Rental firms hire out mowers for road banks, dams, orchards and embankments too steep for a person to walk behind a machine. They need a remote-controlled tracked lawn mower that one hirer can run from safe ground after ten minutes' instruction. Hirers hit stones, drive into ditches, leave the machine in the rain and return it dirty, so worn or bent parts must be replaceable in an ordinary workshop with hand tools.

It travels in a small trailer with other equipment, is often far from mains power, and must pass under guard rails and low branches. If the radio signal or the power fails, it must stop and stay where it is.

We expect to buy at about €6,500, which leaves the maker a works cost of about €3,000. The maker builds outdoor machines. It has cutting, forming, welding, machining, painting and assembly in house, and suppliers for castings, forgings, mouldings, rubber, springs, electronics and power units.

| Need | Target or limit |
|---|---|
| Yearly volume | 600 |
| Cutting width | 550 mm |
| Cutting height, set from the handset | 35 mm or lower to 180 mm or higher |
| Slope, facing up, down or across, at any cutting height | 50° without tipping |
| Speed on the level | at least 3.5 km/h |
| Stop on loss of signal or power | holds on 50° |
| Length × width × height in any setting | 1,100 × 1,050 × 650 mm |
| Mass | 175 kg |
| Work between stops for fuel or charge | 1 h |
| Blade tip speed (usual limit for rotary mowers) | 96.5 m/s |
| Radio range in the open | 100 m |
| Weather and cleaning | rain, dust, garden hose |
| Works cost | about €3,000 |

The designer's answer:

**What a 50° bank asks**

1. **Pull.** I plan for 154 kg. On 50° the weight pulls 154 × 9.81 × sin 50° = 1,160 N downhill. Rolling drag at a tenth of the ground load adds 97 N, so the two sides together need about 1,250 N.

2. **Tracks, not four driven wheels.** Four tyres with 100 × 100 mm contact patches would press at 38 kPa. Two 150 mm tracks on a 719 mm base press at 1,511 N / 0.216 m² = 7 kPa and tear less turf. The track is a stock size, 150 × 60 × 35 links, so no mould is paid for. There is no suspension: at walking pace it would add mass and cost.

**Where the power comes from**

3. **Petrol for the cutter, electricity for the tracks.** An all-battery machine needs roughly 3.5 kWh for an hour, at an average of 2 kW for the cutter and 1.5 kW for the tracks. That is about 100 kg of lead-acid, or lithium cells that take too much of €3,000. A 6.7 kW vertical-shaft engine turns the cutter directly. A belt drives a 28 V, 1,500 W alternator at about 5,000 rpm. Two 12 Ah batteries in series start the engine and cover peaks.

4. **Track drive.** The 11-tooth sprocket has a pitch radius of 11 × 60 / 2π = 105 mm. The climb needs 1,250 / 2 × 0.105 = 66 N m a side. An 800 W motor gives 3.05 N m at 2,500 rpm; through 25:1 at 90% that is 69 N m, with 135 N m at peak. At 100 rpm the tracks run at 0.66 × 100 × 60 = 4.0 km/h.
   - The 8 × 7 × 50 key bears 5,520 N / (3 × 42 mm) = 44 MPa at rated torque, 86 at peak.
   - Each gearmotor bolts through the 3 mm side plate and a 6 mm doubler that runs from the frame rail to the rear box.
   - A full-speed climb at 50° takes 1.53 kW at the motor shafts. With electrical losses that is more than the alternator's 1.5 kW. The controller therefore slows the tracks when the supply sags.

**Raising a cutter by 173 mm**

5. **Engine and deck rise together.** A fixed engine would need a sliding shaft, or a belt that stays true over the whole lift. With the engine on the deck there is neither, but the lift carries about 46 kg (estimate) and the hood must leave room.

6. **Two parallelograms.** Four bell cranks keep the deck level. Their arms reach 245 mm and their levers 74 mm. Two actuators of 60 mm stroke push the front pair, a cross tube keeps the sides together, and tie rods move the rear pair. The worst load is nose-down on 50° with the deck low: 46 × 9.81 × 0.244 / 0.0655 / 2 = 840 N each, against 1,500 N rated. The screws lock themselves, so the height holds without power. The blades travel from 27 to 200 mm.

**Stones in the grass**

7. **Swinging blades.** A rigid bar would pass every stone's blow to the crankshaft. Two 3 mm spring-steel blades swing on steel bushes instead. At 3,200 rpm the tips run at π × 0.55 × 3,200 / 60 = 92 m/s; 3,600 rpm would give 104, so the engine is bought governed to 3,200. Each blade pulls about 2.75 kN (0.113 kg × 0.217 m × 335² rad²/s²). A spigot on the bush takes that in the carrier: 2,750 / (15.9 × 5) = 35 MPa.

8. **Guards.** All four deck walls end 13 mm below the blades. A slit rubber flap closes the front and 24 short chains hang at the rear. At full lift both end at least 130 mm above the ground; a thrown-object test must follow.

**A frame that needs no press tools**

9. **Cut and folded sheet.** At 600 a year, pressings would not repay their dies. Two 3 mm side plates carry everything, joined by 50 × 30 × 2 tubes and the welded electrics box. Tabs locate the box. The track beams are 4 mm, folded once, with a welded inner cheek; three gussets a side brace them. With the whole machine on one track, 1,511 N acts 88 mm out from the plate, or 133 N m. Stress from this, and from ditches, is still to be worked out.

10. **Track wheels.** The idlers and rollers are grey iron sand castings on two sealed 6005 bearings each. Pressed-in sleeves make each wheel a single 68 mm stack for a 68.5 mm fork. The end axles slide in slots and are set by M10 rods.

**Stopping, and keeping the radio dry**

11. **Brakes and stop circuit.** Spring-applied brakes on the motors fall when power goes. Holding on 50° needs 1,160 × 0.105 / 2 = 61 N m at each sprocket, or 2.4 N m at the motor without counting gear friction. The stop button opens the contactor, drops the brakes and earths the ignition, and the engine's flywheel brake falls with it. If the signal fails, the receiver's fail-safe must make the board do the same, which is to be tested.

12. **Box and cables.** The batteries, drivers, receiver and board sit in the rear box, with foam seals under the lid's ends and a drain in each floor corner. The aerial is outside the steel lid, where the box cannot screen it. Conduits leave through two grommets and run inside the side plates; those to the engine and alternator hang in loops long enough for the lift.

**Bought**

Engine, alternator, belt, gearmotors, actuators, tracks, bearings, bronze bushes, forks, clevis pins, chains, lamps, batteries, drivers, switchgear, fuses, voltmeter, charging socket, fan, air filter, radio set, aerial, cables, cable clips, foam tapes, grommets, keys and fasteners.

**Making**

- Sheet and plate: laser cut, bent where needed and, for the chassis, deck and cranks, welded in jigs; then powder coated. The tension brackets and battery strap are zinc plated.
- Frame and cross tubes: sawn. The rails' pivot holes are drilled in line with the side plates after welding.
- Idlers, rollers and sprockets: sand cast, parted at mid-plane with 2° draft. The sprockets are ductile iron with cast teeth; only their hubs are machined.
- Axles, sleeves, spacers, journals, pivot pins, hubs, blade bushes, end washers and pulleys: turned; keyways broached.
- Blades: cut from hardened strip and ground on both edges. Flap: die cut.
- Control board: FR4, etched, fitted with its components and varnished.

**Assembly and service**

1. Weld and coat the chassis.
2. Fit the wheels, gearmotors and sprockets, then work the tracks on with the idlers run in.
3. Fit the cranks, actuators and tie rods.
4. On the bench, build the deck with engine, alternator, belt and cutter.
5. Raise the deck into place from below and bolt its four journals from inside.
6. Fill the box, run the cables, then close the lid and hood.

A blade comes off with one screw and its nut. The belt is changed from below, once the cutter and belt cover are off and the alternator is slackened and run forward.

**Check against the brief**

- Cutting width: met, 550 mm. The tracks stand 194 mm outside the cut, so edges need another tool.
- Cutting height: met, 27 to 200 mm.
- Slope: not shown yet. The estimate leaves out the winch called for below. The rear idlers sit far back for it. 105 mm further forward, on a 32-link track, the machine would tip at 44° nose-up at full lift, and steep banks would have to be climbed in reverse or with the deck down, which a hirer will forget. The longer parts draw the mass centre about 15 mm back, so it lies 264 + 105 − 15 = 354 mm ahead of the rear idlers and 275 mm high at full lift. The machine then tips at 52° nose-up, 53° nose-down and 55° across. Balance at 50° needs 275 × tan 50° = 328 mm, which leaves 26 mm. That is little, and the winch will shift the mass centre, so a tilt test at full lift must follow. Grip with the winch, and engine oil supply at 50°, are to be tested; the engine's maker must first confirm the angle.
- Speed on the level: met, 4.0 km/h.
- Holding after a stop: **missed.** The brakes' order must state the 2.4 N m that holds the sprockets, but even then the tracks alone will probably slide: 1,160 N on a ground load of 971 N needs a grip of 1.2, and tracks get about 0.9 on firm earth. A winch with a spring-applied brake and a line to an anchor above must help the machine climb and hold it there, at a cost in mass and money. Its pull, line and anchor, how it keeps pace with the tracks and where it sits have to be worked out: 15 kg at the tail would draw the mass centre about 33 mm back, more than the 26 mm to spare.
- Size: met, 1,011 × 938 × 550 mm. The length is with the deck fully down, when its front passes the nose. The winch must fit in what is left.
- Mass: 154 kg as drawn. The winch may add 21 kg at most, which is to be weighed.
- One hour's work: to be tested, on a 3 L tank.
- Tip speed: 92 m/s at 3,200 rpm; met if the governor keeps the unloaded engine below 3,350 rpm, which is to be measured.
- Radio range: to be tested.
- Rain and hose: to be tested. The fan's open slots and the mesh-covered air inlet are the weak places and need splash baffles first.
- Repair with hand tools: **missed** for a bent track beam, which is welded to its side plate. The beams must be redrawn to bolt on.
- Ten minutes' instruction: to be tried with new hirers, winch included.
- Cost: not costed, which must be done, with the winch, before release. The stock track, folded sheet, sand castings and lead-acid batteries serve it.

Other trade-offs: without a brake the blades would run on for an estimated 5 to 8 s. A hand can reach them in that time, so the engine is bought with a spring-applied flywheel brake that falls when the ignition is earthed. The run-down is to be timed. The actuators' limit switches are the lift's only stops, with 13 mm between engine and hood at the top. A failed switch could drive one into the other, so the cranks need a fixed stop. Below 70 mm of cut the flap trails on the ground.

The model that follows still lacks the winch, the bolt-on beams, the cranks' fixed stop and the splash baffles, and I won't release it until it has them.

design.py (build123d, millimetres) builds the pieces and their assembly, and ends with product, the parts list, where each made piece names the folder of its shop programs. Its other words: bodies: what moves as one, the first standing still; joins: how the copies of a body hold; joints: a tree, each at 0 in the pose drawn; stops: copies that meet at the end of a range; loops: pins that close a linkage; couples: gears, screws, belts and cables; rolls: how it runs on the floor; cables: drawn only; order: each copy with the way it comes from, and how far; show: about six seconds of the product at work; along: threaded on before the wire is fixed; yearly: how many are made in a year; spec: the ratings, loads, sizes and flows of such a product; drives: what moves each axis; tools: tool points with their payload. Part 1 of 4:

FILE: design.py
"""Radio-controlled tracked slope mower, mm cut. The nose points to -y and the machine's left to +x."""
from math import acos, atan2, cos, degrees, dist, hypot, pi, radians, sin, sqrt, tan

from build123d import *


# ---------------------------------------------------------------- sizes
SIDES = (1, -1)  # left, right
PANEL_T, SIDE_T, BEAM_T, PLATE_T = 2, 3, 4, 6  # each sheet is bent at an inside radius of its own thickness
CLEAR = {4: 4.5, 6: 6.6, 8: 9, 10: 11}  # clearance holes
CLINCH = {3: 4.2, 4: 5.4, 6: 8.7}  # holes for self-clinching nuts and stand-offs
LEAD_IN, WEDGE_T = 0.5, 2
KEY_PLAY, KEY_TOP_PLAY = 0.06, 0.3  # hubs' keyways, D10

# Body
BODY_X = 306
BAY_X = BODY_X - SIDE_T
TOP_Z = 550
NOSE_Y, NOSE_Z, NOSE_FOOT_Z = -437, 432, 295
RIDGE_Y = -47
HOOD_ANGLE = degrees(atan2(TOP_Z - NOSE_Z, RIDGE_Y - NOSE_Y))
HOOD_LENGTH = hypot(TOP_Z - NOSE_Z, RIDGE_Y - NOSE_Y)
BOX_Y, BOX_FLOOR_Z, BOX_LIP_Z = 304, 297, 333
FLOOR_Z = BOX_FLOOR_Z + PANEL_T
LID_KNEE_Y, TAIL_Y, TAIL_Z = 377, 483, 447
LID_Y = TAIL_Y - 1
LID_DEPTH, LID_KNEE = LID_Y - BOX_Y, LID_KNEE_Y - BOX_Y - 1  # from the box's front face
LID_ANGLE = degrees(atan2(TOP_Z - TAIL_Z, LID_DEPTH - LID_KNEE))
SEAL_W, SEAL_T, SEAL_FITTED = 12, 5, 3.5  # foam under both ends of the lid, drawn free
DRAIN_YS, DRAIN_R = (317, 467), 5  # in the floor's four corners, so that one is lowest on any slope
AERIAL_X, AERIAL_DOWN, AERIAL_THREAD, AERIAL_STUD = 60, 100, 12, 14  # on the lid's rear slope
CHIN_Z, SKIRT_Z, SKIRT_FRONT_Y, SKIRT_REAR_Y, TAIL_FOOT_Z = 264, 127, -275, 435, 285
TOP_FLANGE_W, TOP_LIP_H = 26, 22
FRONT_WINDOW = [(-398, 350, 6), (-369, 347, 12), (-348, 316, 12), (-104, 316, 12), (-104, 499, 12), (-398, 408, 6)]
MIDDLE_WINDOW = [(-53, 444, 14), (8, 435, 130), (66, 391, 9), (94, 436, 80), (143, 449, 10), (126, 522, 14), (29, 522, 20), (-53, 498, 12)]
REAR_WINDOW = [(176, 521, 10), (192, 436, 72), (277, 418, 12), (277, 521, 10)]
LOW_WINDOW = [(-53, 316, 6), (72, 316, 4), (14, 386, 100), (-53, 394, 10)]
HOOD_SCREW_INSET, HOOD_FLANGE_H, HOOD_LIP_H, HOOD_PLAY = 15, 29, 16, 0.8
HOOD_X = BAY_X - HOOD_PLAY  # its screws draw the side plates in by the play
SLOPE_SCREWS, NOSE_SCREWS = (58, 208, 358), (319, 394)
HOOD_SCREWS = [(NOSE_Y + s * cos(radians(HOOD_ANGLE)) + HOOD_SCREW_INSET * sin(radians(HOOD_ANGLE)),
                NOSE_Z + s * sin(radians(HOOD_ANGLE)) - HOOD_SCREW_INSET * cos(radians(HOOD_ANGLE))) for s in SLOPE_SCREWS]
HOOD_SCREWS += [(NOSE_Y + HOOD_SCREW_INSET, z) for z in NOSE_SCREWS]
HOOD_SLOTS = [(65, 108, 27), (150, 138, 32), (234, 190, 37), (318, 260, 42)]  # place up the slope, width, height
HOOD_GILLS = [[(108, 51), (197, 72), (197, 107), (108, 79)], [(124, 132), (218, 159), (218, 214), (124, 167)],
              [(155, 228), (264, 274), (264, 359), (155, 267)]]
SLOT_R = 8
LAMP_X, LAMP_Z, LAMP_D = 168, 365, 84
LID_SCREW_XS, LID_FRONT_SCREW_Z, LID_REAR_SCREW_Z, LID_LIP_Z = (-242, 0, 242), 535, 319, 524
BOX_TAB_ZS, FLOOR_TAB_Y, BOX_TAB_W = (427, 531), 331, 12
VENT_Y, VENT_Z, VENT_SLOTS, FAN_SIZE, FAN_T, FAN_PITCH = 395, 408, 10, 92, 25, 82.5  # 92 mm fan pattern
FAN_SCREWS = [(VENT_Y + i * FAN_PITCH / 2, VENT_Z + j * FAN_PITCH / 2) for i in SIDES for j in SIDES]
FILTER_T, FILTER_HOLE_D = 3, 78
CHARGE_Z, CONTROL_D = 480, 22  # 22 mm panel controls, M22 x 1
GROMMET_X, GROMMET_Z, GROMMET_HOLE_D = 273, 498, 42

# Frame
TUBE_W, TUBE_H, TUBE_WALL, TUBE_R = 30, 50, 2, 4
RAIL_X, RAIL_Z, RAIL_END_Y = BAY_X - TUBE_W / 2, 291, 90
RAIL_INNER_X, RAIL_TOP_Z = BAY_X - TUBE_W, RAIL_Z + TUBE_H / 2
FRONT_TUBE_Y, REAR_TUBE_Y, REAR_TUBE_Z = -390, 383, 215
RAIL_START_Y = FRONT_TUBE_Y + TUBE_W / 2
WELD_SLOT_Y, WELD_SLOT_L = -77, 20  # through the side plate onto the rail

# Running gear: rubber track 150 x 60 x 35
TRACK_X, TRACK_W, TRACK_PITCH, TRACK_LINKS, SPLICE_LINK = 394, 150, 60, 35, 5
BAR_H, BELT_IN, BELT_OUT, LUG_H, HORN_H = 10, 3, 5, 11, 26  # the first three count from the cords
TREAD_Z = LUG_H + BELT_OUT + BAR_H
LUG = [(-4, 12), (7, 12), (3, 30), (6, 43), (20, 46), (20, 56), (5, 57), (-3, 72), (-16, 72), (-9, 57), (-8, 46), (-20, 41), (-18, 33), (-9, 32)]
IDLER_R, ROLLER_R, RIM_W, RIM_T, WEB_T, WHEEL_HUB_D = 78, 62, 28, 9, 8, 60
IDLER_HOLE_D, IDLER_HOLE_R, IDLER_HOLES = 30, 49, 4
IDLER_Z, ROLLER_Z = TREAD_Z + IDLER_R, TREAD_Z + ROLLER_R
FRONT_IDLER_Y, ROLLER_Y, REAR_IDLER_Y = -292, 55, 427  # the beams are centred on the roller, and their sizes along y count from it
AXLES = [(s, y, z) for s in SIDES for y, z in ((FRONT_IDLER_Y, IDLER_Z), (ROLLER_Y, ROLLER_Z), (REAR_IDLER_Y, IDLER_Z))]
SPROCKET_Y, SPROCKET_Z, TEETH = 158, 287, 11
SPROCKET_R = TEETH * TRACK_PITCH / (2 * pi) - BAR_H
TOOTH_TIP_R, TOOTH_T, TOOTH_ROOT_W, TOOTH_TIP_W = 108, 14, 26, 14
SPROCKET_RIM_R, SPROCKET_RIM_W, SPOKE_T, SPROCKET_HUB_D, SPROCKET_HUB_IN, SPROCKET_HUB_OUT = 80, 24, 12, 52, 46, 18
RIM_GROOVE_R = 86
SPROCKET_WINDOW = [(30, -14, 8), (66, -42, 14), (77, 0, 60), (66, 42, 14), (30, 14, 8)]
NUT_RECESS_D, NUT_RECESS = 37, 10
SPROCKET_WASHER_D, SPROCKET_WASHER_T, STUD_L = 35, 5, 24  # DIN 6340: it bridges the bore under its nut's 50 N m
DRAFT = 2
BEARING_ID, BEARING_OD, BEARING_W, BEARING_SPLIT_D = 25, 47, 12, 32  # 6005-2RS
BEARING_SEAT_D = BEARING_OD - 0.02  # N7
SPACER_L, SPACER_D, SPACER_WALL = 14, 32, 3
BEARING_END = SPACER_L / 2 + BEARING_W
CIRCLIP_T, CIRCLIP_GROOVE_D, CIRCLIP_GROOVE_W = 1.75, 49.5, 1.85  # DIN 472, 47
WHEEL_LIP_D, WHEEL_HUB_IN, WHEEL_HUB_OUT = 41, BEARING_END + 5, BEARING_END + 6
SLEEVE_L, SLEEVE_D, SLEEVE_FLANGE_D, SLEEVE_FLANGE_T, SLEEVE_LEAD_IN = 15, 30, 45, 4, 1.5
SPIGOT_D, SPIGOT_L = BEARING_ID + 0.01, BEARING_W + 4  # k5; its tip centres the spacer
FORK_PLAY = 0.5  # the cheek is welded over a gauge block, and the axle bolts draw the fork shut
FORK_HALF = BEARING_END + SLEEVE_L + FORK_PLAY / 2
BEAM_X, CHEEK_X = TRACK_X + FORK_HALF + BEAM_T, TRACK_X - FORK_HALF - BEAM_T
BEAM_TOP_Z, BEAM_FOOT_Z, BEAM_TOP_Y, BEAM_END_Y = 141, 67, 378, 407
WHEEL_SLOT_W, ROLLER_SLOT_L, IDLER_SLOT_Y = 40, 142, 249
IDLER_STOP_Y = IDLER_SLOT_Y + 76  # here an idler's rim meets the end of its slot
AXLE_D, AXLE_L, AXLE_THREAD, AXLE_THREAD_L = 19.9, 2 * (FORK_HALF + BEAM_T) - 1.5, 10, 22
SLEEVE_BORE, AXLE_HOLE_D, AXLE_SLOT = 20, 20.5, (311, 381)
LUG_Y, LUG_W, LUG_L, ROD_OFFSET, ROD_L, ROD_PITCH = 272, 32, 31, 18, 120, 1.5
BRACKET_W, BRACKET_BACK, BRACKET_REACH = 32, 14, 30
AXLE_WASHER_D, AXLE_WASHER_T = 28, 4  # DIN 6340: it bridges the slot under its bolt's 25 N m
GUSSETS = {"front": (-249, 8, 6, 150), "middle": (32, 46, 8, 150), "rear": (383, 46, 8, 85)}  # y, foot, top, height

# Track drive: 2500 rpm motor and two spur stages of 5:1
MOTOR_OFFSET, MOTOR_ANGLE, MOTOR_D, MOTOR_HOLE_D = 73, 98, 104, 112
MOTOR_Y, MOTOR_Z = SPROCKET_Y + MOTOR_OFFSET * cos(radians(MOTOR_ANGLE)), SPROCKET_Z + MOTOR_OFFSET * sin(radians(MOTOR_ANGLE))
CASE_T, MOTOR_FRONT, MOTOR_BACK, BRAKE_BACK = 36, -8, -94, -124  # from the side plate's outer face
BOSS_D, BOSS_PROUD, CASE_COVER_T, CASE_THREAD_L = MOTOR_D + 2, 6, 3, 16
CASE = [(0, 0, 52), (59, -27, 25), (59, 27, 25)]
CASE_SCREWS, CASE_PLUG = [(u, i * v) for u, v in ((-22, 48), (42, 45), (76, 40)) for i in SIDES], (27, 45)
STAGE_RATIO, PINION_R, LAY_PINION_R = 5, 5, 9
LAY_U = ((LAY_PINION_R * (STAGE_RATIO + 1)) ** 2 + MOTOR_OFFSET ** 2 - (PINION_R * (STAGE_RATIO + 1)) ** 2) / (2 * MOTOR_OFFSET)
LAY_V = sqrt((LAY_PINION_R * (STAGE_RATIO + 1)) ** 2 - LAY_U ** 2)
CASE_BOLTS = [(u, i * v) for u, v in ((-30, 32), (12, 44)) for i in SIDES]
SHAFT_D, SHOULDER_D, KEY_W, KEY_H, KEY_L, KEY_RISE = 25, 32, 8, 7, 50, 3  # DIN 6885 key 8 x 7
SHOULDER = TRACK_X - SPROCKET_HUB_IN - BODY_X
SHAFT_L = SPROCKET_HUB_IN + SPROCKET_HUB_OUT - NUT_RECESS - 1
DOUBLER = [(RAIL_END_Y, RAIL_Z - TUBE_H / 2), (40, RAIL_Z - TUBE_H / 2), (40, 235, 8), (130, 205, 30), (215, 205, 30), (BOX_Y, 250, 8), (BOX_Y, 345), (215, 375), (RAIL_END_Y, 375)]
DOUBLER_RING_R, BOSS_PLAY = 68, 0.4

# Deck lift: two parallelograms of bell cranks
FRONT_PIVOT_Y, REAR_PIVOT_Y, PIVOT_Z = -302, -17, RAIL_Z
PIVOTS = [(s, y) for y in (FRONT_PIVOT_Y, REAR_PIVOT_Y) for s in SIDES]
ROD_PIN, CROSS_TUBE, ARM_END = (-17, 72), (-53, 100), (240, -48)  # from the pivot
CRANK_X, CRANK_ROOT_R, CRANK_END_R, CROSS_TUBE_D, CROSS_TUBE_WALL = 258, 22, 14, 25, 2.5
HUB_D, HUB_L, BUSH_D, PIVOT_D, PIVOT_HEAD_D, PIVOT_HEAD_H = 30, 25, 16, 14, 20, 3
PIVOT_PIN_D, BUSH_PRESS = PIVOT_D - 0.06, 0.05
HUB_X = RAIL_INNER_X - 0.5 - HUB_L
PIVOT_GRIP, PIVOT_GROOVE_D, PIVOT_GROOVE_W, PIVOT_TIP = BODY_X - HUB_X + 3, 12, 1.35, 4
LEVER_CHEEK_X, PIN_D, PIN_PLAY = BAY_X - 1 - BEAM_T / 2, 8, 0.3
ACTUATOR_X, EYE_Y, EYE_Z, EAR_R = 287, -113, 353, 12
EYE_LUG_FOOT = (-4, 30)  # its front edge leans back from the gear housing's screws
ROD_PIN_Y, ROD_PIN_Z = FRONT_PIVOT_Y + ROD_PIN[0], PIVOT_Z + ROD_PIN[1]
ACTUATOR_L = dist((EYE_Y, EYE_Z), (ROD_PIN_Y, ROD_PIN_Z))
ACTUATOR_WAY = (0, (ROD_PIN_Y - EYE_Y) / ACTUATOR_L, (ROD_PIN_Z - EYE_Z) / ACTUATOR_L)
ROD_D, FORK_W, FORK_REACH, FORK_L = 20, 16, 32, 48  # DIN 71752 fork 8 x 32
PIN_SPACER_L, PIN_SPACER_D, PIN_SPACER_BORE = 10, 14, PIN_D + 0.5
TIE_L = REAR_PIVOT_Y - FRONT_PIVOT_Y
ACTUATOR_CLOSED, ACTUATOR_STROKE = 153.5, 60  # eye to eye; from switch to switch the blades go from 27 to 200
CUT_HEIGHT = 175

# Deck, engine and cutter
DECK_X, DECK_FRONT_Y, DECK_REAR_Y, DECK_Z, CORNER_GAP = 288, -373, 286, 215, 0.3
DECK_WALL_H = DECK_Z - CUT_HEIGHT + 13  # all four walls end 13 below the blades
FLAP_BOLT_XS, FLAP_BOLT_Z, CHAIN_BOLT_XS, CHAIN_BOLT_Z = (-254, -102, 0, 102, 254), 197, (-240, 0, 240), 185
FLAP_W, FLAP_H, FLAP_T, FLAP_TOP, FLAP_SLITS, FLAP_SLIT_PITCH, FLAP_SLIT_W, FLAP_SLIT_H = 616, 112, 5, 20, 7, 88, 1, 72
FLAP_STRIP_L, CHAIN_STRIP_L, STRIP_W = 552, 2 * DECK_X, 28
CHAINS, CHAIN_PITCH, CHAIN_DROP, LINK_WIRE, LINK_INSIDE = 24, 24, 20, 4, (19, 8)  # DIN 5685, 4 x 19
HANGER_X, HANGER_Z, HANGER_R, HANGER_FOOT = CRANK_X - PLATE_T - 1.5, PIVOT_Z + ARM_END[1], 16, 70
HANGER_BUSH_ID, HANGER_BUSH_D, HANGER_BUSH_L, HANGER_BUSH_FLANGE_D, HANGER_BUSH_FLANGE_T = 15, 17, 9, 23, 1
JOURNAL_D, JOURNAL_L, JOURNAL_BORE, JOURNAL_HEAD_D, JOURNAL_HEAD_H = HANGER_BUSH_ID - 0.06, HANGER_BUSH_L + 1, 8.2, 22, 3
HANGERS = [(s, y + ARM_END[0]) for s, y in PIVOTS]
ENGINE_Y, BELT_CENTRES = -37, 244.5  # XPZ 737
ALTERNATOR_Y = ENGINE_Y + BELT_CENTRES
SEAT_Z, SEAT_X, SEAT_FRONT_Y, SEAT_REAR_Y = 250, 128, -175, 278
RIB_X, RIB_H, RIB_END_H = DECK_X - 2 * SIDE_T, SEAT_Z - DECK_Z - BEAM_T / 2, 6
ENGINE_BOLTS = [(101.5 * sin(radians(a)), -101.5 * cos(radians(a))) for a in (0, 120, 240)]  # 203 mm engine bolt circle
ALTERNATOR_BOLT_X, ALTERNATOR_D, ALTERNATOR_H, ALTERNATOR_FOOT_W, ALTERNATOR_FOOT_H = 72, 116, 140, 26, 16
BELT_TAKE_UP = 30  # 15 in to fit the belt, 15 out as it wears
JACK_LUG_Y, JACK_LUG_W, JACK_H, JACK_THREAD, JACK_L = ALTERNATOR_Y - 36, 20, 11, 6, 50
HATCH_X, HATCH_YS, HATCH_LAP, HUB_HOLE_D = 100, (-152, 264), (22, 14), 50  # the belt and the seat's bolts are reached through it
HATCH_BOLTS = [(s * (HATCH_X + HATCH_LAP[0] / 2), y) for s in SIDES for y in (-135, 55, 245)]
CRANKSHAFT_D, CRANKSHAFT_L, CRANK_KEY_W, CRANK_KEY_L, CRANK_KEY_RISE = 25, 68, 8, 56, 3  # DIN 6885 key 8 x 7
ALTERNATOR_SHAFT_D, ALTERNATOR_KEY_W, ALTERNATOR_KEY_L, ALTERNATOR_KEY_RISE = 15, 5, 16, 2  # DIN 6885 key 5 x 5
PULLEY_W, PULLEY_DROP, ENGINE_PULLEY_D, ALTERNATOR_PULLEY_D = 20, 4, 100, 65
GROOVE_W, GROOVE_H, GROOVE_ANGLE, BELT_H = 10, 11, 36, 8  # SPZ groove, ISO 4183, with one angle for its 34 and 38 degrees
PULLEY_Z = SEAT_Z - PULLEY_DROP - PULLEY_W
PULLEY_WASHER_D, PULLEY_WASHER_BORE, PULLEY_WASHER_T = 22, CLEAR[6], 5
COVER_X, COVER_Z, COVER_FRONT_Y, COVER_FOOT, COVER_VENTS = 135, 414, 146, 27, 7
COVER_CABLE, COVER_HOLE_D = (240, 266), 22
COVER_BOLTS = [(s * (COVER_X + 15), y) for s in SIDES for y in (166, 254)]
CUT_D, BLADE_PIVOT_R, BLADE_W, BLADE_T, BLADE_BEVEL = 550, 175, 50, 3, 25
BLADE_L = sqrt((CUT_D / 2) ** 2 - (BLADE_W / 2) ** 2) - BLADE_PIVOT_R
BLADE_BUSH_D, BLADE_BUSH_L, BLADE_FLANGE_D, BLADE_FLANGE_T, SKID_CHAMFER = 22, BLADE_T + 0.4, 35, 4, 2
BLADE_SEAT_D, BLADE_BUSH_BORE, SUNK_HEAD_D, HEAD_SUNK = 16, 10.5, 22.4, 1  # ISO 10642 M10
BLADE_SPIGOT_D, BLADE_SPIGOT_L = BLADE_SEAT_D - 0.1, PLATE_T - 0.5
CARRIER_Z, CARRIER_W, CARRIER_END_W = CUT_HEIGHT + BLADE_T + 0.2, 96, 50
BLADE_HUB_Z = CARRIER_Z + PLATE_T
BLADE_HUB_L, BLADE_HUB_D, BLADE_HUB_FLANGE_D, BLADE_HUB_FLANGE_T = PULLEY_Z - BLADE_HUB_Z, 45, 90, 12
PILOT_D, PILOT_L, CARRIER_BOLT_R = 35, 5, 34
CENTRE_WASHER_D, CENTRE_WASHER_BORE, CENTRE_WASHER_T = 45, 10.5, 8

# Inside the rear box
BOX_MIDDLE_Y = 392
BATTERY, BATTERY_XS = (98, 151, 95), (117, 215)  # 12 V 12 Ah blocks
LINING_T, LINING_FITTED, BUFFER = 6, 4, (100, 25, 15)  # foam, drawn free: the blocks squeeze it by about a third
STRAP_X, STRAP_Y, STRAP_W, STRAP_HALF, STRAP_FOOT = sum(BATTERY_XS) / 2, BOX_MIDDLE_Y, 40, BATTERY[0] + LINING_FITTED + PANEL_T, 24
STRAP_BOLT_X, STRAP_H, BUFFER_Z = STRAP_HALF + 14, BATTERY[2] + LINING_FITTED + PANEL_T, 317
BOARD_X, BOARD, BOARD_T, BOARD_HOLE_INSET, STANDOFF_L = -235, (110, 150), 1.6, 5, 20
BOARD_Z, SOCKET_H = BOX_FLOOR_Z + STANDOFF_L, 10
BOARD_HOLES = [(i * (BOARD[0] / 2 - BOARD_HOLE_INSET), j * (BOARD[1] / 2 - BOARD_HOLE_INSET)) for i in SIDES for j in SIDES]
PLUGS = {"supply": (46, 52), "left lift": (46, 34), "right lift": (46, 16), "engine": (46, -8), "stop": (46, -28), "contactor": (46, -49),
         "left driver": (28, -67), "right driver": (7, -67), "receiver": (-11, -67), "left brake": (-24, -67), "right brake": (-38, -67),
         "left lamp": (-48, -52), "right lamp": (-48, -38), "fan": (-48, -24)}
DRIVER_XS, DRIVER, DRIVER_HOLE_Y = (-60, -138), (70, 124, 42), 68
SWITCHGEAR_X, CONTACTOR_Y, BREAKER_Y, SWITCHGEAR_HOLE_Y, FOOT_T = 10, 350, 434, 32, 3
FLOOR_SCREWS = [(x, BOX_MIDDLE_Y + j * DRIVER_HOLE_Y) for x in DRIVER_XS for j in SIDES]
FLOOR_SCREWS += [(SWITCHGEAR_X, y + j * SWITCHGEAR_HOLE_Y) for y in (CONTACTOR_Y, BREAKER_Y) for j in SIDES]
FUSE_X, FUSE_Y, ALTERNATOR_FUSE_Y, FUSE_HOLE_Y = 52, 446, 341, 24
FLOOR_SCREWS += [(FUSE_X, y + j * FUSE_HOLE_Y) for y in (FUSE_Y, ALTERNATOR_FUSE_Y) for j in SIDES]
RECEIVER_X, SOLENOID_X, WALL_SCREW_Z = 145, -238, 500
STOP_X, KEY_X, METER_X, CONTROL_Z = 0, -70, -140, 408

# Cable clips on the side plates' lips
CLIP_X, CLIP_Z, BUNDLE_CLIP_Y, LEAD_CLIP_YS, LEAD_DROP = BODY_X - TOP_FLANGE_W + SIDE_T / 2, TOP_Z - TOP_LIP_H, 294, (190, -25), 9

ABOVE, BELOW = (Align.CENTER, Align.CENTER, Align.MIN), (Align.CENTER, Align.CENTER, Align.MAX)
UP, DOWN, AHEAD, ASTERN, ACROSS = (0, 0, 1), (0, 0, -1), (0, -1, 0), (0, 1, 0), (1, 0, 0)


# ---------------------------------------------------------------- sketch helpers
def outline(points, plane=Plane.XY):
    """A polygon; a corner given as (x, y, r) is rounded."""
    corners = []
    for before, (x, y, *r), after in zip(points[-1:] + points[:-1], points, points[1:] + points[:1]):
        p = Vector(x, y)
        u, v = (Vector(*before[:2]) - p).normalized(), (Vector(*after[:2]) - p).normalized()
        half = acos(u.dot(v)) / 2
        corners.append([p + u * r[0] / tan(half), p + (u + v).normalized() * r[0] * (1 / sin(half) - 1), p + v * r[0] / tan(half)] if r and r[0] else [p])
    with BuildSketch(plane) as sketch:
        with BuildLine():
            for corner, following in zip(corners, corners[1:] + corners[:1]):
                if len(corner) == 3:
                    ThreePointArc(*corner)
                Line(corner[-1], following[0])
        make_face()
    return sketch.sketch


def offset_corner(before, p, after, t):
    """Where the corner p lies once both of its legs are moved t to their left."""
    normals = [(Vector(*b[:2]) - Vector(*a[:2])).normalized().rotate(Axis.Z, 90) for a, b in ((before, p), (p, after)) if a and b]
    q = Vector(*p[:2]) + (normals[0] + normals[-1]) * t / (1 + normals[0].dot(normals[-1]))
    return q.X, q.Y, normals[0].cross(normals[-1]).Z


def folded(points, t, plane):
    """The section of a sheet that lies to the left of the line through points."""
    near, far = [], []
    for before, p, after in zip([None] + points[:-1], points, points[1:] + [None]):
        x, y, turn = offset_corner(before, p, after, t)
        radii = (0, 0) if not (before and after) else (2 * t, t) if turn > 0 else (t, 2 * t)
        near.append((*p, radii[0]))
        far.append((x, y, radii[1]))
    return outline(near + far[::-1], plane)


def spans(wheels):
    """The direction in which each straight run of a belt faces; wheels are (x, y, r), counter-clockwise."""
    return [atan2(b[1] - a[1], b[0] - a[0]) - acos((a[2] - b[2]) / dist(a[:2], b[:2])) for a, b in zip(wheels, wheels[1:] + wheels[:1])]


def wrapped(wheels, grow=0, plane=Plane.XY):
    """The outline of a band laid round wheels."""
    def on(wheel, angle):
        return wheel[0] + (wheel[2] + grow) * cos(angle), wheel[1] + (wheel[2] + grow) * sin(angle)
    angles = spans(wheels)
    with BuildSketch(plane) as sketch:
        with BuildLine():
            for k, wheel in enumerate(wheels):
                wrap = (angles[k] - angles[k - 1]) % (2 * pi)
                ThreePointArc(on(wheel, angles[k - 1]), on(wheel, angles[k] - wrap / 2), on(wheel, angles[k]))
                Line(on(wheel, angles[k]), on(wheels[(k + 1) % len(wheels)], angles[k]))
        make_face()
    return sketch.sketch


def turned(points):
    """Half of a round piece's section, as (radius, z)."""
    return outline(points, Plane.XZ)


def facing(origin, way, x_dir=None):
    """A place whose z points along way."""
    return Location(Plane(origin, x_dir or ((0, 1, 0) if abs(way[0]) > 0.5 else (1, 0, 0)), way))


def outward(side, x, y, z):
    return facing((side * x, y, z), (side, 0, 0))


def inward(side, x, y, z):
    return facing((side * x, y, z), (-side, 0, 0))


def upright(x, y, z):
    """The place of a flat piece that stands along the machine."""
    return facing((x, y, z), (1, 0, 0))


def gearbox_place(side):
    return outward(side, BODY_X, SPROCKET_Y, SPROCKET_Z) * Rot(0, 0, side * MOTOR_ANGLE)


AERIAL_WAY = (0, sin(radians(LID_ANGLE)), cos(radians(LID_ANGLE)))
AERIAL_PLACE = Pos(AERIAL_X, BOX_Y + LID_KNEE, TOP_Z) * Rot(-LID_ANGLE, 0, 0) * Pos(0, AERIAL_DOWN)


# ---------------------------------------------------------------- chassis
def side_plate(side):
    """Drawn as seen from the left, with z = 0 in the middle of the sheet."""
    root = TOP_Z - 2 * SIDE_T
    flange_end = BOX_Y - PANEL_T - 1
    with BuildPart() as part:
        with BuildSketch():
            add(outline([(NOSE_Y, NOSE_Z, 5), (NOSE_Y, CHIN_Z, 34), (SKIRT_FRONT_Y, CHIN_Z, 45), (SKIRT_FRONT_Y, SKIRT_Z, 10),
                         (SKIRT_REAR_Y, SKIRT_Z, 10), (SKIRT_REAR_Y, TAIL_FOOT_Z, 20), (TAIL_Y, TAIL_FOOT_Z, 25), (TAIL_Y, TAIL_Z, 15),
                         (LID_KNEE_Y, TOP_Z, 10), (flange_end, TOP_Z), (flange_end, root), (RIDGE_Y, root), (RIDGE_Y, TOP_Z)]))
            with Locations((RIDGE_Y + SIDE_T / 2, root), (flange_end - SIDE_T / 2, root)):  # bend reliefs
                SlotCenterToCenter(SIDE_T, SIDE_T, rotation=90, mode=Mode.SUBTRACT)
            for window in (FRONT_WINDOW, MIDDLE_WINDOW, REAR_WINDOW, LOW_WINDOW):
                add(outline(window), mode=Mode.SUBTRACT)
            add(wrapped([(EYE_Y, EYE_Z, EAR_R), (EYE_Y + 30, EYE_Z, 2 * EAR_R)]))  # ear for the actuator
            with Locations((EYE_Y, EYE_Z)):
                Circle((PIN_D + PIN_PLAY) / 2, mode=Mode.SUBTRACT)
            with Locations((MOTOR_Y, MOTOR_Z)):
                Circle(MOTOR_HOLE_D / 2, mode=Mode.SUBTRACT)
            with Locations(Location((SPROCKET_Y, SPROCKET_Z), MOTOR_ANGLE)):
                with Locations(*CASE_BOLTS):
                    Circle(CLEAR[8] / 2, mode=Mode.SUBTRACT)
            with Locations((FRONT_PIVOT_Y, PIVOT_Z), (REAR_PIVOT_Y, PIVOT_Z)):
                Circle((PIVOT_D + PIN_PLAY) / 2, mode=Mode.SUBTRACT)
            with Locations(*HOOD_SCREWS):
                Circle(CLEAR[6] / 2, mode=Mode.SUBTRACT)
            with Locations(*FAN_SCREWS):
                Circle(CLEAR[4] / 2, mode=Mode.SUBTRACT)
            with Locations(*[(BOX_Y + PANEL_T / 2, z) for z in BOX_TAB_ZS]):
                Rectangle(SIDE_T, BOX_TAB_W + 0.4, mode=Mode.SUBTRACT)
            with Locations((FLOOR_TAB_Y, BOX_FLOOR_Z + PANEL_T / 2)):
                Rectangle(BOX_TAB_W + 0.4, SIDE_T, mode=Mode.SUBTRACT)
            with Locations((WELD_SLOT_Y, RAIL_TOP_Z - SIDE_T / 2)):
                Rectangle(WELD_SLOT_L, SIDE_T, mode=Mode.SUBTRACT)
            if side > 0:
                with Locations((VENT_Y, VENT_Z)):
                    Circle(FILTER_HOLE_D / 2, mode=Mode.SUBTRACT)  # air inlet
                with Locations((VENT_Y, CHARGE_Z)):
                    Circle((CONTROL_D + 0.3) / 2, mode=Mode.SUBTRACT)
            else:
                with Locations((VENT_Y, VENT_Z)):
                    Circle(3, mode=Mode.SUBTRACT)
                    with PolarLocations(0, VENT_SLOTS):
                        add(wrapped([(13, 0, 1.6), (29, -1.6, 2.6), (42, 0, 2), (29, 1.6, 2.6)]), mode=Mode.SUBTRACT)
        extrude(amount=SIDE_T / 2, both=True)
        skin = SIDE_T / 2
        rail = [(root - 0.5, skin), (TOP_Z, skin), (TOP_Z, skin - TOP_FLANGE_W), (TOP_Z - TOP_LIP_H, skin - TOP_FLANGE_W)]
        section = [(z, -x) for z, x in rail] if side > 0 else rail[::-1]
        extrude(folded(section, SIDE_T, Plane((RIDGE_Y + SIDE_T, 0, 0), (0, 1, 0), (-1, 0, 0))), flange_end - RIDGE_Y - 2 * SIDE_T, dir=(1, 0, 0))
    return part.part


def make_left_side():
    return side_plate(1)


def make_right_side():
    return side_plate(-1)


def make_drive_doubler():  # welded inside the side plate from the rail's end to the box; it carries the gearmotor and centres its boss
    with BuildPart() as part:
        with BuildSketch():
            add(outline(DOUBLER))
            with Locations((MOTOR_Y, MOTOR_Z)):
                Circle(DOUBLER_RING_R)
            with Locations((RAIL_END_Y, RAIL_Z)):
                Rectangle(TUBE_W, TUBE_H, align=(Align.MAX, Align.CENTER), mode=Mode.SUBTRACT)
            with Locations((MOTOR_Y, MOTOR_Z)):
                Circle((BOSS_D + BOSS_PLAY) / 2, mode=Mode.SUBTRACT)
            with Locations(Location((SPROCKET_Y, SPROCKET_Z), MOTOR_ANGLE)):
                with Locations(*CASE_BOLTS):
                    Circle(CLEAR[8] / 2, mode=Mode.SUBTRACT)
        extrude(amount=PLATE_T / 2, both=True)
    return part.part


def axle_plate(top, shoulder):
    """The face that carries the axles, rounded at both ends, with its slots."""
    end_r = (shoulder - BEAM_FOOT_Z) / 2
    with BuildSketch() as sketch:
        with Locations((0, BEAM_FOOT_Z + end_r)):
            SlotOverall(2 * BEAM_END_Y, 2 * end_r)
        with Locations((0, (shoulder + top) / 2 - 1)):
            Rectangle(2 * (BEAM_END_Y - end_r), top - shoulder + 2)
        with Locations(*[(i * sum(AXLE_SLOT) / 2, IDLER_Z) for i in SIDES]):
            SlotCenterToCenter(AXLE_SLOT[1] - AXLE_SLOT[0], AXLE_HOLE_D, mode=Mode.SUBTRACT)
        with Locations((0, ROLLER_Z)):
            Circle(AXLE_HOLE_D / 2, mode=Mode.SUBTRACT)
    return sketch.sketch


def make_track_beam():
    """x = 0 is the side plate's outer face."""
    width, track = BEAM_X - BODY_X, TRACK_X - BODY_X
    root = BEAM_TOP_Z - 2 * BEAM_T - 1
    with BuildPart() as part:
        extrude(folded([(width, root - 1), (width, BEAM_TOP_Z), (0, BEAM_TOP_Z)], BEAM_T, Plane.XZ), BEAM_TOP_Y - 3, both=True)
        with BuildSketch(Plane.YZ.offset(width)):
            add(axle_plate(root, root - 2))
        extrude(amount=-BEAM_T)
        with BuildSketch(Plane.XY.offset(BEAM_TOP_Z)):
            with Locations((track, 0)):
                SlotOverall(ROLLER_SLOT_L, WHEEL_SLOT_W, rotation=90)
            with Locations((track, BEAM_END_Y), (track, -BEAM_END_Y)):
                SlotOverall(2 * (BEAM_END_Y - IDLER_SLOT_Y), WHEEL_SLOT_W, rotation=90)
        extrude(amount=-BEAM_T, mode=Mode.SUBTRACT)
    return part.part


def make_inner_cheek():
    with BuildPart() as part:
        extrude(axle_plate(BEAM_TOP_Z - BEAM_T, BEAM_TOP_Z - 2 * BEAM_T - 3), BEAM_T / 2, both=True)
    return part.part


def gusset(kind):
    _, foot, top, height = GUSSETS[kind]
    with BuildPart() as part:
        extrude(outline([(0, 0), (foot, 0), (foot, 10), (top, height, 3), (0, height)]), PLATE_T / 2, both=True)
    return part.part


def make_front_gusset():
    return gusset("front")


def make_middle_gusset():
    return gusset("middle")


def make_rear_gusset():
    return gusset("rear")


def make_tension_lug():
    with BuildPart() as part:
        extrude(outline([(0, -LUG_W / 2), (LUG_L, -LUG_W / 2, 6), (LUG_L, LUG_W / 2, 6), (0, LUG_W / 2)]), PLATE_T / 2, both=True)
        with Locations((ROD_OFFSET, 0)):
            Hole(CLEAR[10] / 2)
    return part.part


def frame_tube(length, holes=(), bolts=()):
    """A 50 x 30 tube along z; holes run through its width, and a bolt's hole in its top has a hole for the socket below it."""
    with BuildPart() as part:
        with BuildSketch():
            RectangleRounded(TUBE_W, TUBE_H, TUBE_R)
            RectangleRounded(TUBE_W - 2 * TUBE_WALL, TUBE_H - 2 * TUBE_WALL, TUBE_R - TUBE_WALL, mode=Mode.SUBTRACT)
        extrude(amount=length)
        for z, d in holes:
            with Locations(facing((0, 0, z), (1, 0, 0))):
                Cylinder(d / 2, TUBE_W, mode=Mode.SUBTRACT)
        for z in bolts:
            with Locations(facing((0, 0, z), (0, 1, 0))):
                Cylinder(CLEAR[8] / 2, TUBE_H, align=ABOVE, mode=Mode.SUBTRACT)
                Cylinder(SOCKET_HOLE_D / 2, TUBE_H, align=BELOW, mode=Mode.SUBTRACT)
    return part.part


RAIL_HOLES = [(y - RAIL_START_Y, PIVOT_D + 0.25) for y in (FRONT_PIVOT_Y, REAR_PIVOT_Y)]
LAMP_BOLTS, SOCKET_HOLE_D = [BAY_X + s * LAMP_X for s in SIDES], 20


def make_frame_rail():
    return frame_tube(RAIL_END_Y - RAIL_START_Y, holes=RAIL_HOLES)


def make_front_tube():
    return frame_tube(2 * BAY_X, bolts=LAMP_BOLTS)


def make_rear_tube():
    return frame_tube(2 * BAY_X)


def make_actuator_lug():  # lapped on the rail's inner face
    drop = EYE_Z - RAIL_Z + 5
    with BuildPart() as part:
        extrude(wrapped([(0, 0, EAR_R), *[(y, 4 - drop, 4) for y in EYE_LUG_FOOT]]), BEAM_T / 2, both=True)
        Hole((PIN_D + PIN_PLAY) / 2)
    return part.part


def make_box():
    """Front wall, floor and rear lip of the electrics box; y = 0 is its front face."""
    depth = LID_DEPTH - PANEL_T
    wall, lip = Plane.XZ, Plane.XZ.offset(PANEL_T - depth)
    with BuildPart() as part:
        extrude(folded([(0, TOP_Z - 2 * PANEL_T), (0, BOX_FLOOR_Z), (depth, BOX_FLOOR_Z), (depth, BOX_LIP_Z)], PANEL_T, Plane.YZ), BAY_X, both=True)
        with BuildSketch(wall):
            with Locations(*[(0, z) for z in BOX_TAB_ZS]):
                Rectangle(2 * BODY_X - 1, BOX_TAB_W)
        extrude(amount=-PANEL_T)
        with Locations((0, FLOOR_TAB_Y - BOX_Y, BOX_FLOOR_Z)):
            Box(2 * BODY_X - 1, BOX_TAB_W, PANEL_T, align=ABOVE)
        with BuildSketch(wall):
            with Locations(*[(x, LID_FRONT_SCREW_Z) for x in LID_SCREW_XS]):
                Circle(CLINCH[6] / 2)
            with Locations((GROMMET_X, GROMMET_Z), (-GROMMET_X, GROMMET_Z)):
                Circle(GROMMET_HOLE_D / 2)
            with Locations((RECEIVER_X, WALL_SCREW_Z), (SOLENOID_X, WALL_SCREW_Z)):
                Circle(CLEAR[4] / 2)
        with BuildSketch(lip):
            with Locations(*[(x, LID_REAR_SCREW_Z) for x in LID_SCREW_XS]):
                Circle(CLINCH[6] / 2)
        extrude(amount=-PANEL_T, mode=Mode.SUBTRACT)
        with BuildSketch(Plane((0, -BOX_Y, BOX_FLOOR_Z))):
            with Locations(*FLOOR_SCREWS):
                Circle(CLINCH[4] / 2)
            with Locations(*[(STRAP_X + s * STRAP_BOLT_X, STRAP_Y) for s in SIDES]):
                Circle(CLINCH[6] / 2)
            with Locations(*[(BOARD_X + x, BOX_MIDDLE_Y + y) for x, y in BOARD_HOLES]):
                Circle(CLINCH[3] / 2)
            with Locations(*[(s * BAY_X, y) for s in SIDES for y in DRAIN_YS]):
                Circle(DRAIN_R)
        extrude(amount=PANEL_T, mode=Mode.SUBTRACT)
    return part.part


def make_lid():
    """y = 0 is the box's front face. The rear face is."""
    section = [(LID_DEPTH, BOX_FLOOR_Z + 7), (LID_DEPTH, TAIL_Z), (LID_KNEE, TOP_Z), (-PANEL_T, TOP_Z), (-PANEL_T, LID_LIP_Z)]
    with BuildPart() as part:
        extrude(folded(section, PANEL_T, Plane.YZ), BAY_X - 0.5, both=True)
        with BuildSketch(Plane.XZ):
            with Locations(*[(x, LID_FRONT_SCREW_Z) for x in LID_SCREW_XS]):
                Circle(CLEAR[6] / 2)
        with BuildSketch(Plane.XZ.offset(-LID_DEPTH)):
            with Locations(*[(x, LID_REAR_SCREW_Z) for x in LID_SCREW_XS]):
                Circle(CLEAR[6] / 2)
            with Locations(*[(x, CONTROL_Z) for x in (STOP_X, KEY_X, METER_X)]):
                Circle((CONTROL_D + 0.3) / 2)
        extrude(amount=PANEL_T, mode=Mode.SUBTRACT)
        with Locations(Pos(0, -BOX_Y) * AERIAL_PLACE):
            Hole((AERIAL_THREAD + 0.3) / 2, PANEL_T)
    return part.part


def under_lid(gap, t):
    """A strip that follows the lid, gap inside its outer face, from the box's rear lip to its front wall."""
    line = [(LID_DEPTH, BOX_LIP_Z + 1), (LID_DEPTH, TAIL_Z), (LID_KNEE, TOP_Z), (PANEL_T, TOP_Z)]
    inside = [offset_corner(a, p, b, gap)[:2] for a, p, b in zip([None] + line[:-1], line, line[1:] + [None])]
    with BuildPart() as part:
        extrude(folded(inside, t, Plane.YZ), SEAL_W / 2, both=True)
    return part.part


def make_seal_ledge():
    return under_lid(PANEL_T + SEAL_FITTED, PANEL_T)


def make_lid_seal():  # water in the slot beside the lid runs down on it and off the rear lip
    return under_lid(PANEL_T + SEAL_FITTED - SEAL_T, SEAL_T)


def make_hood():
    """The origin is the middle of the edge between slope and nose."""
    run, rise, nose = RIDGE_Y - NOSE_Y, TOP_Z - NOSE_Z, NOSE_Z - NOSE_FOOT_Z
    slope = Plane.XY.rotated((HOOD_ANGLE, 0, 0))
    channel = [(HOOD_X, -HOOD_FLANGE_H), (HOOD_X, 0), (-HOOD_X, 0), (-HOOD_X, -HOOD_FLANGE_H)]
    set_back = 5
    with BuildPart() as part:
        extrude(folded([(run, rise - HOOD_LIP_H), (run, rise), (0, 0), (0, -nose)], PANEL_T, Plane.YZ), HOOD_X - 2 * PANEL_T, both=True)
        extrude(folded(channel, PANEL_T, Plane(slope.y_dir * set_back, (1, 0, 0), -slope.y_dir)), HOOD_LENGTH - 2 * set_back - 8, dir=slope.y_dir)
        extrude(folded(channel, PANEL_T, Plane((0, 0, -set_back), (1, 0, 0), (0, 0, -1))), nose - set_back, dir=(0, 0, -1))
        with BuildSketch(Plane.YZ):  # mitres between the side flanges
            with Locations(Location((0, 0), (HOOD_ANGLE - 90) / 2)):
                with Locations((set_back, 0)):
                    Rectangle(2 * HOOD_FLANGE_H, 1, align=(Align.MIN, Align.CENTER))
        with BuildSketch(Plane.YZ):
            with Locations(*[(y - NOSE_Y, z - NOSE_Z) for y, z in HOOD_SCREWS]):
                Circle(CLINCH[6] / 2)
        extrude(amount=BAY_X, both=True, mode=Mode.SUBTRACT)
        with BuildSketch(slope):
            for s, width, height in HOOD_SLOTS:
                with Locations((0, s)):
                    RectangleRounded(width, height, SLOT_R)
            for gill in HOOD_GILLS:
                add(outline([(x, s, SLOT_R) for x, s in gill]))
                add(outline([(-x, s, SLOT_R) for x, s in gill[::-1]]))
        with BuildSketch(Plane.XZ):
            with Locations((LAMP_X, LAMP_Z - NOSE_Z), (-LAMP_X, LAMP_Z - NOSE_Z)):
                Circle(LAMP_D / 2 + 1)
        extrude(amount=-PANEL_T, mode=Mode.SUBTRACT)
    return part.part


# ---------------------------------------------------------------- running gear
TRACK_WHEELS = [(FRONT_IDLER_Y, IDLER_Z, IDLER_R + BAR_H), (REAR_IDLER_Y, IDLER_Z, IDLER_R + BAR_H), (SPROCKET_Y, SPROCKET_Z, SPROCKET_R + BAR_H)]


def track_links(phase):
    """A place on the cords for each link, x along the track and z outward; phase 0 is the pocket that the top tooth is in."""
    angles, legs = spans(TRACK_WHEELS), []
    for k, wheel in enumerate(TRACK_WHEELS):
        following = TRACK_WHEELS[(k + 1) % 3]
        legs.append((wheel, angles[k - 1], wheel[2] * ((angles[k] - angles[k - 1]) % (2 * pi)), True))
        legs.append((wheel, angles[k], sqrt(dist(wheel[:2], following[:2]) ** 2 - (wheel[2] - following[2]) ** 2), False))
    length = sum(leg[2] for leg in legs)
    top_tooth = sum(leg[2] for leg in legs[:4]) + TRACK_WHEELS[2][2] * (pi - 3 * 2 * pi / TEETH - angles[1])
    places = []
    for link in range(TRACK_LINKS):
        s = (top_tooth + (link + phase) * length / TRACK_LINKS) % length
        for (x, y, r), angle, run, curved in legs:
            if s <= run:
                break
            s -= run
        angle, s = (angle + s / r, 0) if curved else (angle, s)
        normal, along = Vector(cos(angle), sin(angle)), Vector(-sin(angle), cos(angle))
        places.append(Location(Plane(Vector(x, y) + normal * r + along * s, along, normal)))
    return places


def make_track():
    """Endless rubber track on steel cords and core bars, as it lies on its wheels."""
    foot = [offset_corner(a, b, c, -3)[:2] for a, b, c in zip(LUG[-1:] + LUG[:-1], LUG, LUG[1:] + LUG[:1])]
    with BuildPart() as lug:
        loft([outline([(-u, v) for u, v in foot], Plane.XY.offset(1)), outline([(-u, v) for u, v in LUG], Plane.XY.offset(BELT_OUT + LUG_H))], ruled=True)
    with BuildPart() as horn:
        with BuildSketch(Plane.XY):
            Rectangle(26, 21)
        with BuildSketch(Plane.XY.offset(-BELT_IN - HORN_H)):
            Rectangle(11, 8)
        loft(ruled=True)
    with BuildPart() as part:
        extrude(wrapped(TRACK_WHEELS, BELT_OUT) - wrapped(TRACK_WHEELS, -BELT_IN), TRACK_W / 2 + 1, both=True)
        extrude(wrapped(TRACK_WHEELS, BELT_OUT + 2) - wrapped(TRACK_WHEELS, 0), 9.5, both=True)
        extrude(wrapped(TRACK_WHEELS, 0) - wrapped(TRACK_WHEELS, -BAR_H), RIM_W / 2 - 0.5, both=True)
        with Locations(*track_links(0)):
            with Locations((0, 0, 4)):
                Box(TOOTH_ROOT_W + 1, TOOTH_T + 3, 2 * BAR_H, align=BELOW, mode=Mode.SUBTRACT)
        with Locations(track_links(0)[SPLICE_LINK] * Pos(0, 0, BELT_OUT - 0.5)):
            Box(3, TRACK_W + 2, 3.5, align=ABOVE)  # the mould's seam
        with Locations(*track_links(0.5)):
            with PolarLocations(0, 2):
                add(lug.part)
            with Locations((0, 24.5), (0, -24.5)):
                add(horn.part)
        Box(3 * TAIL_Y, 2 * TOP_Z, TRACK_W, align=(Align.CENTER, Align.MIN, Align.CENTER), mode=Mode.INTERSECT)  # the lugs flatten on the ground
    return part.part


def wheel_casting(radius, stock=0):
    """A wheel as cast, parted at z = 0, with stock on the tread and the hub's ends."""
    lean, hub, rim = tan(radians(DRAFT)), WHEEL_HUB_D / 2, radius - RIM_T
    def half(way, end):
        return [(radius + stock, way * RIM_W / 2, stock + 1), (rim + RIM_W / 2 * lean, way * RIM_W / 2, 2), (rim, way * WEB_T / 2, 3),
                (hub + end * lean, way * WEB_T / 2, 3), (hub, way * (end + stock), stock + 1), (0, way * (end + stock))]
    crown = [(radius + stock + RIM_W / 2 * lean, 0)] if stock else []
    with BuildPart() as part:
        revolve(turned(half(-1, WHEEL_HUB_IN)[::-1] + crown + half(1, WHEEL_HUB_OUT)), Axis.Z)
        if radius == IDLER_R:
            with BuildSketch():
                with PolarLocations(IDLER_HOLE_R, IDLER_HOLES, 45):
                    Circle(IDLER_HOLE_D / 2)
            extrude(amount=WEB_T, both=True, taper=-DRAFT, mode=Mode.SUBTRACT)
    return part.part


def wheel(radius):
    seat, groove = BEARING_SEAT_D / 2, BEARING_END + CIRCLIP_GROOVE_W
    bore = [(0, -WHEEL_HUB_IN), (WHEEL_LIP_D / 2, -WHEEL_HUB_IN), (WHEEL_LIP_D / 2, -BEARING_END), (seat, -BEARING_END), (seat, BEARING_END),
            (CIRCLIP_GROOVE_D / 2, BEARING_END), (CIRCLIP_GROOVE_D / 2, groove), (seat, groove), (seat, WHEEL_HUB_OUT - 1), (seat + 1, WHEEL_HUB_OUT), (0, WHEEL_HUB_OUT)]
    with BuildPart() as part:
        add(wheel_casting(radius))
        revolve(turned(bore), Axis.Z, mode=Mode.SUBTRACT)
    return part.part


def make_idler():
    return wheel(IDLER_R)


def make_roller():
    return wheel(ROLLER_R)

def sprocket_casting(stock=0):
    """The sprocket as cast, parted at z = 0, with stock on the hub."""
    lean, hub = tan(radians(DRAFT)), SPROCKET_HUB_D / 2
    def half(way, end):
        return [(SPROCKET_R - SPROCKET_RIM_W / 2 * lean, way * SPROCKET_RIM_W / 2, 2), (RIM_GROOVE_R + 2.5, way * SPROCKET_RIM_W / 2),
                (RIM_GROOVE_R, way * (SPROCKET_RIM_W / 2 - 2), 2), (RIM_GROOVE_R - 2.5, way * SPROCKET_RIM_W / 2), (SPROCKET_RIM_R + 1, way * SPROCKET_RIM_W / 2, 2),
                (SPROCKET_RIM_R, way * SPOKE_T / 2, 3), (hub + 1, way * SPOKE_T / 2, 3), (hub, way * (end + stock), stock + 1), (0, way * (end + stock))]
    tooth = [(SPROCKET_R - 4, -TOOTH_ROOT_W / 2), (TOOTH_TIP_R, -TOOTH_TIP_W / 2, 2.5), (TOOTH_TIP_R, TOOTH_TIP_W / 2, 2.5), (SPROCKET_R - 4, TOOTH_ROOT_W / 2)]
    with BuildPart() as part:
        revolve(turned(half(-1, SPROCKET_HUB_IN)[::-1] + [(SPROCKET_R, 0)] + half(1, SPROCKET_HUB_OUT)), Axis.Z)
        with BuildSketch():
            with PolarLocations(0, TEETH, 180):
                add(outline(tooth))
        extrude(amount=TOOTH_T / 2, both=True, taper=DRAFT)
        fillet([edge for face in part.faces().filter_by(GeomType.PLANE) for edge in face.edges()
                if abs(hypot(edge.center().X, edge.center().Y) - SPROCKET_R) < 0.3 and abs(edge.center().Z) < TOOTH_T / 2 + 0.5], 2)
        with BuildSketch():
            with PolarLocations(2, 4):
                add(outline(SPROCKET_WINDOW))
        extrude(amount=SPOKE_T, both=True, taper=-DRAFT, mode=Mode.SUBTRACT)
    return part.part


def keyway(bore, width, rise):
    """The sketch of a keyway along x."""
    half, top = (width + KEY_PLAY) / 2, bore / 2 + rise + KEY_TOP_PLAY
    return outline([(0, -half), (top, -half), (top, half), (0, half)])


def make_sprocket():
    r, floor = SHAFT_D / 2, SPROCKET_HUB_OUT - NUT_RECESS
    with BuildPart() as part:
        add(sprocket_casting())
        revolve(turned([(0, -SPROCKET_HUB_IN), (r + LEAD_IN, -SPROCKET_HUB_IN), (r, LEAD_IN - SPROCKET_HUB_IN), (r, floor),
                        (NUT_RECESS_D / 2, floor), (NUT_RECESS_D / 2, SPROCKET_HUB_OUT), (0, SPROCKET_HUB_OUT)]), Axis.Z, mode=Mode.SUBTRACT)
        extrude(keyway(SHAFT_D, KEY_W, KEY_RISE), SPROCKET_HUB_IN, both=True, mode=Mode.SUBTRACT)
    return part.part


AXLE_DRILL_L = AXLE_THREAD_L + 4


def make_axle():
    with BuildPart() as part:
        Cylinder(AXLE_D / 2, AXLE_L)
        chamfer(part.edges().filter_by(GeomType.CIRCLE), 2 * LEAD_IN)
        core = (AXLE_THREAD - 1.5) / 2
        for way in SIDES:
            end = AXLE_L / 2
            revolve(turned([(r, way * z) for r, z in [(0, end), (AXLE_THREAD / 2, end), (AXLE_THREAD / 2, end - AXLE_THREAD_L), (core, end - AXLE_THREAD_L),
                                                      (core, end - AXLE_DRILL_L), (0, end - AXLE_DRILL_L - core * tan(radians(20)))]]), Axis.Z, mode=Mode.SUBTRACT)
    return part.part


def ring(outside, bore, length, lead_in=0):
    with BuildPart() as part:
        Cylinder(outside / 2, length, align=ABOVE)
        Hole(bore / 2)
        if lead_in:
            chamfer(part.edges().filter_by(GeomType.CIRCLE).group_by(Axis.Z)[-1], lead_in)
    return part.part


def make_axle_spacer():
    return ring(SPACER_D, SPACER_D - 2 * SPACER_WALL, SPACER_L, LEAD_IN)


def make_axle_sleeve():
    """Pressed into a bearing, so that the wheel goes into its fork as one piece; z = 0 is the bearing's face. The flange keeps a slack axle square"""
    b, spigot, r, flange, back = SLEEVE_BORE / 2, SPIGOT_D / 2, SLEEVE_D / 2, SLEEVE_FLANGE_D / 2, SLEEVE_L - SLEEVE_FLANGE_T
    with BuildPart() as part:
        revolve(turned([(b + LEAD_IN, -SPIGOT_L), (spigot - 2 * LEAD_IN, -SPIGOT_L), (spigot, 2 * LEAD_IN - SPIGOT_L), (spigot, 0), (r, 0), (r, back), (flange, back),
                        (flange, SLEEVE_L - SLEEVE_LEAD_IN), (flange - SLEEVE_LEAD_IN, SLEEVE_L), (b + 2 * LEAD_IN, SLEEVE_L), (b, SLEEVE_L - 2 * LEAD_IN),
                        (b, LEAD_IN - SPIGOT_L)]), Axis.Z)
    return part.part


def bent_bracket():
    """The origin is on the axle, on the beam's face; the leg stands toward +x."""
    with BuildPart() as part:
        extrude(folded([(-BRACKET_BACK, 0), (BRACKET_REACH, 0), (BRACKET_REACH, LUG_L)], BEAM_T, Plane.XZ), BRACKET_W / 2, both=True)
        Hole(CLEAR[10] / 2)
    return part.part


def make_tension_bracket():
    with BuildPart() as part:
        add(bent_bracket())
        with Locations(facing((BRACKET_REACH, 0, ROD_OFFSET), (1, 0, 0))):
            Hole(CLEAR[10] / 2, BEAM_T)
    return part.part


# ---------------------------------------------------------------- gearmotor, one bought unit; x runs from the output to the motor, z outward
def case_outline():
    with BuildSketch() as sketch:
        add(wrapped(CASE))
        with Locations(*CASE_SCREWS):
            Circle(7)
    return sketch.sketch


def make_gear_case():
    with BuildPart() as part:
        extrude(case_outline(), CASE_T - CASE_COVER_T)
        with Locations((MOTOR_OFFSET, 0)):
            add(motor_boss())
        extrude(wrapped(CASE, -4, Plane.XY.offset(12)), CASE_T, mode=Mode.SUBTRACT)
        with Locations((0, 0, 3)):
            Cylinder(SHOULDER_D / 2 + 0.05, CASE_T, align=ABOVE, mode=Mode.SUBTRACT)
        with Locations((LAY_U, LAY_V, 5)):
            Cylinder(5.05, CASE_T, align=ABOVE, mode=Mode.SUBTRACT)
        with Locations((MOTOR_OFFSET, 0, MOTOR_FRONT)):
            Cylinder(7.55, 22, align=ABOVE, mode=Mode.SUBTRACT)
        with Locations(*CASE_BOLTS):
            Cylinder(7, CASE_THREAD_L + 3, align=ABOVE)
            Cylinder(4, CASE_THREAD_L, align=ABOVE, mode=Mode.SUBTRACT)
    return part.part


def motor_boss():
    """The motor's bright end, with a ring groove in its face."""
    r, face = BOSS_D / 2, BOSS_PROUD
    with BuildPart() as part:
        revolve(turned([(0, MOTOR_FRONT), (r - LEAD_IN, MOTOR_FRONT), (r, MOTOR_FRONT + LEAD_IN), (r, face, 2), (r - 5, face), (r - 6, face - 1.5), (r - 7, face), (0, face)]), Axis.Z)
    return part.part


def make_gear_cover():
    with BuildPart() as part:
        extrude(case_outline().moved(Pos(0, 0, CASE_T - CASE_COVER_T)), CASE_COVER_T, dir=UP)
        chamfer(part.edges().group_by(Axis.Z)[-1], 1)
        with Locations((0, 0, CASE_T)):
            Cylinder(24, SHOULDER - CASE_T - 3, align=ABOVE)  # output bearing boss
            with Locations(*CASE_SCREWS):
                Cylinder(3.5, 2.5, align=ABOVE)
            with Locations(CASE_PLUG):
                Cylinder(6, 7, align=ABOVE)  # breather
        Hole(SHOULDER_D / 2 + 0.05)
        with Locations((LAY_U, LAY_V)):
            Cylinder(5.05, CASE_T - 1.5, align=ABOVE, mode=Mode.SUBTRACT)
    return part.part


def make_motor_stator():
    with BuildPart() as part:
        revolve(turned([(7.55, MOTOR_BACK), (MOTOR_D / 2, MOTOR_BACK), (MOTOR_D / 2, MOTOR_FRONT), (29, MOTOR_FRONT),
                        (29, MOTOR_BACK + 8), (7.55, MOTOR_BACK + 8)]), Axis.Z)
    return part.part


def make_motor_brake():  # spring-applied, with the Hall sensors under its cap
    with BuildPart() as part:
        revolve(turned([(0, BRAKE_BACK), (42, BRAKE_BACK, 6), (42, MOTOR_BACK - 12), (MOTOR_D / 2 + 1, MOTOR_BACK - 12, 3), (MOTOR_D / 2 + 1, MOTOR_BACK),
                        (7.55, MOTOR_BACK), (7.55, MOTOR_BACK - 7.5), (33, MOTOR_BACK - 7.5), (33, MOTOR_BACK - 14.5), (0, MOTOR_BACK - 14.5)]), Axis.Z)
    return part.part


def make_motor_rotor():  # brake disc, magnets and pinion
    with BuildPart() as part:
        revolve(turned([(0, MOTOR_BACK - 14), (32, MOTOR_BACK - 14), (32, MOTOR_BACK - 8), (7.5, MOTOR_BACK - 8), (7.5, MOTOR_BACK + 12), (28.4, MOTOR_BACK + 12),
                        (28.4, MOTOR_FRONT - 4), (7.5, MOTOR_FRONT - 4), (7.5, 12), (PINION_R - 0.1, 12), (PINION_R - 0.1, 19.5), (0, 19.5)]), Axis.Z)
    return part.part


def make_layshaft():  # gears at their pitch circles
    wheel_r = PINION_R * STAGE_RATIO
    with BuildPart() as part:
        revolve(turned([(0, 5.5), (5, 5.5), (5, 12.3), (wheel_r, 12.3), (wheel_r, 19.5), (LAY_PINION_R - 0.1, 19.5), (LAY_PINION_R - 0.1, 31.7),
                        (5, 31.7), (5, CASE_T - 2), (0, CASE_T - 2)]), Axis.Z)
    return part.part


def keyseat(bore, width, length, rise, height):
    """A parallel key, or its seat, along z on the +x side of a shaft."""
    with BuildPart() as part:
        with BuildSketch(Plane.YZ.offset(bore / 2 + rise)):
            SlotOverall(length, width, rotation=90)
        extrude(amount=-height)
    return part.part


def make_drive_key():
    return keyseat(SHAFT_D, KEY_W, KEY_L, KEY_RISE, KEY_H)


def make_output_shaft():  # the gear at its pitch circle
    wheel_r, end, r, big = LAY_PINION_R * STAGE_RATIO, SHOULDER + SHAFT_L, SHAFT_D / 2 - 0.01, SHOULDER_D / 2
    with BuildPart() as part:
        revolve(turned([(0, 3.5), (big, 3.5), (big, 20), (wheel_r, 20), (wheel_r, 31.7), (big, 31.7), (big, SHOULDER), (r, SHOULDER),
                        (r, end - LEAD_IN), (r - LEAD_IN, end), (6, end), (6, end + STUD_L - 1), (5, end + STUD_L), (0, end + STUD_L)]), Axis.Z)
        with Locations((0, 0, SHOULDER + SHAFT_L / 2)):
            add(make_drive_key(), mode=Mode.SUBTRACT)
    return part.part
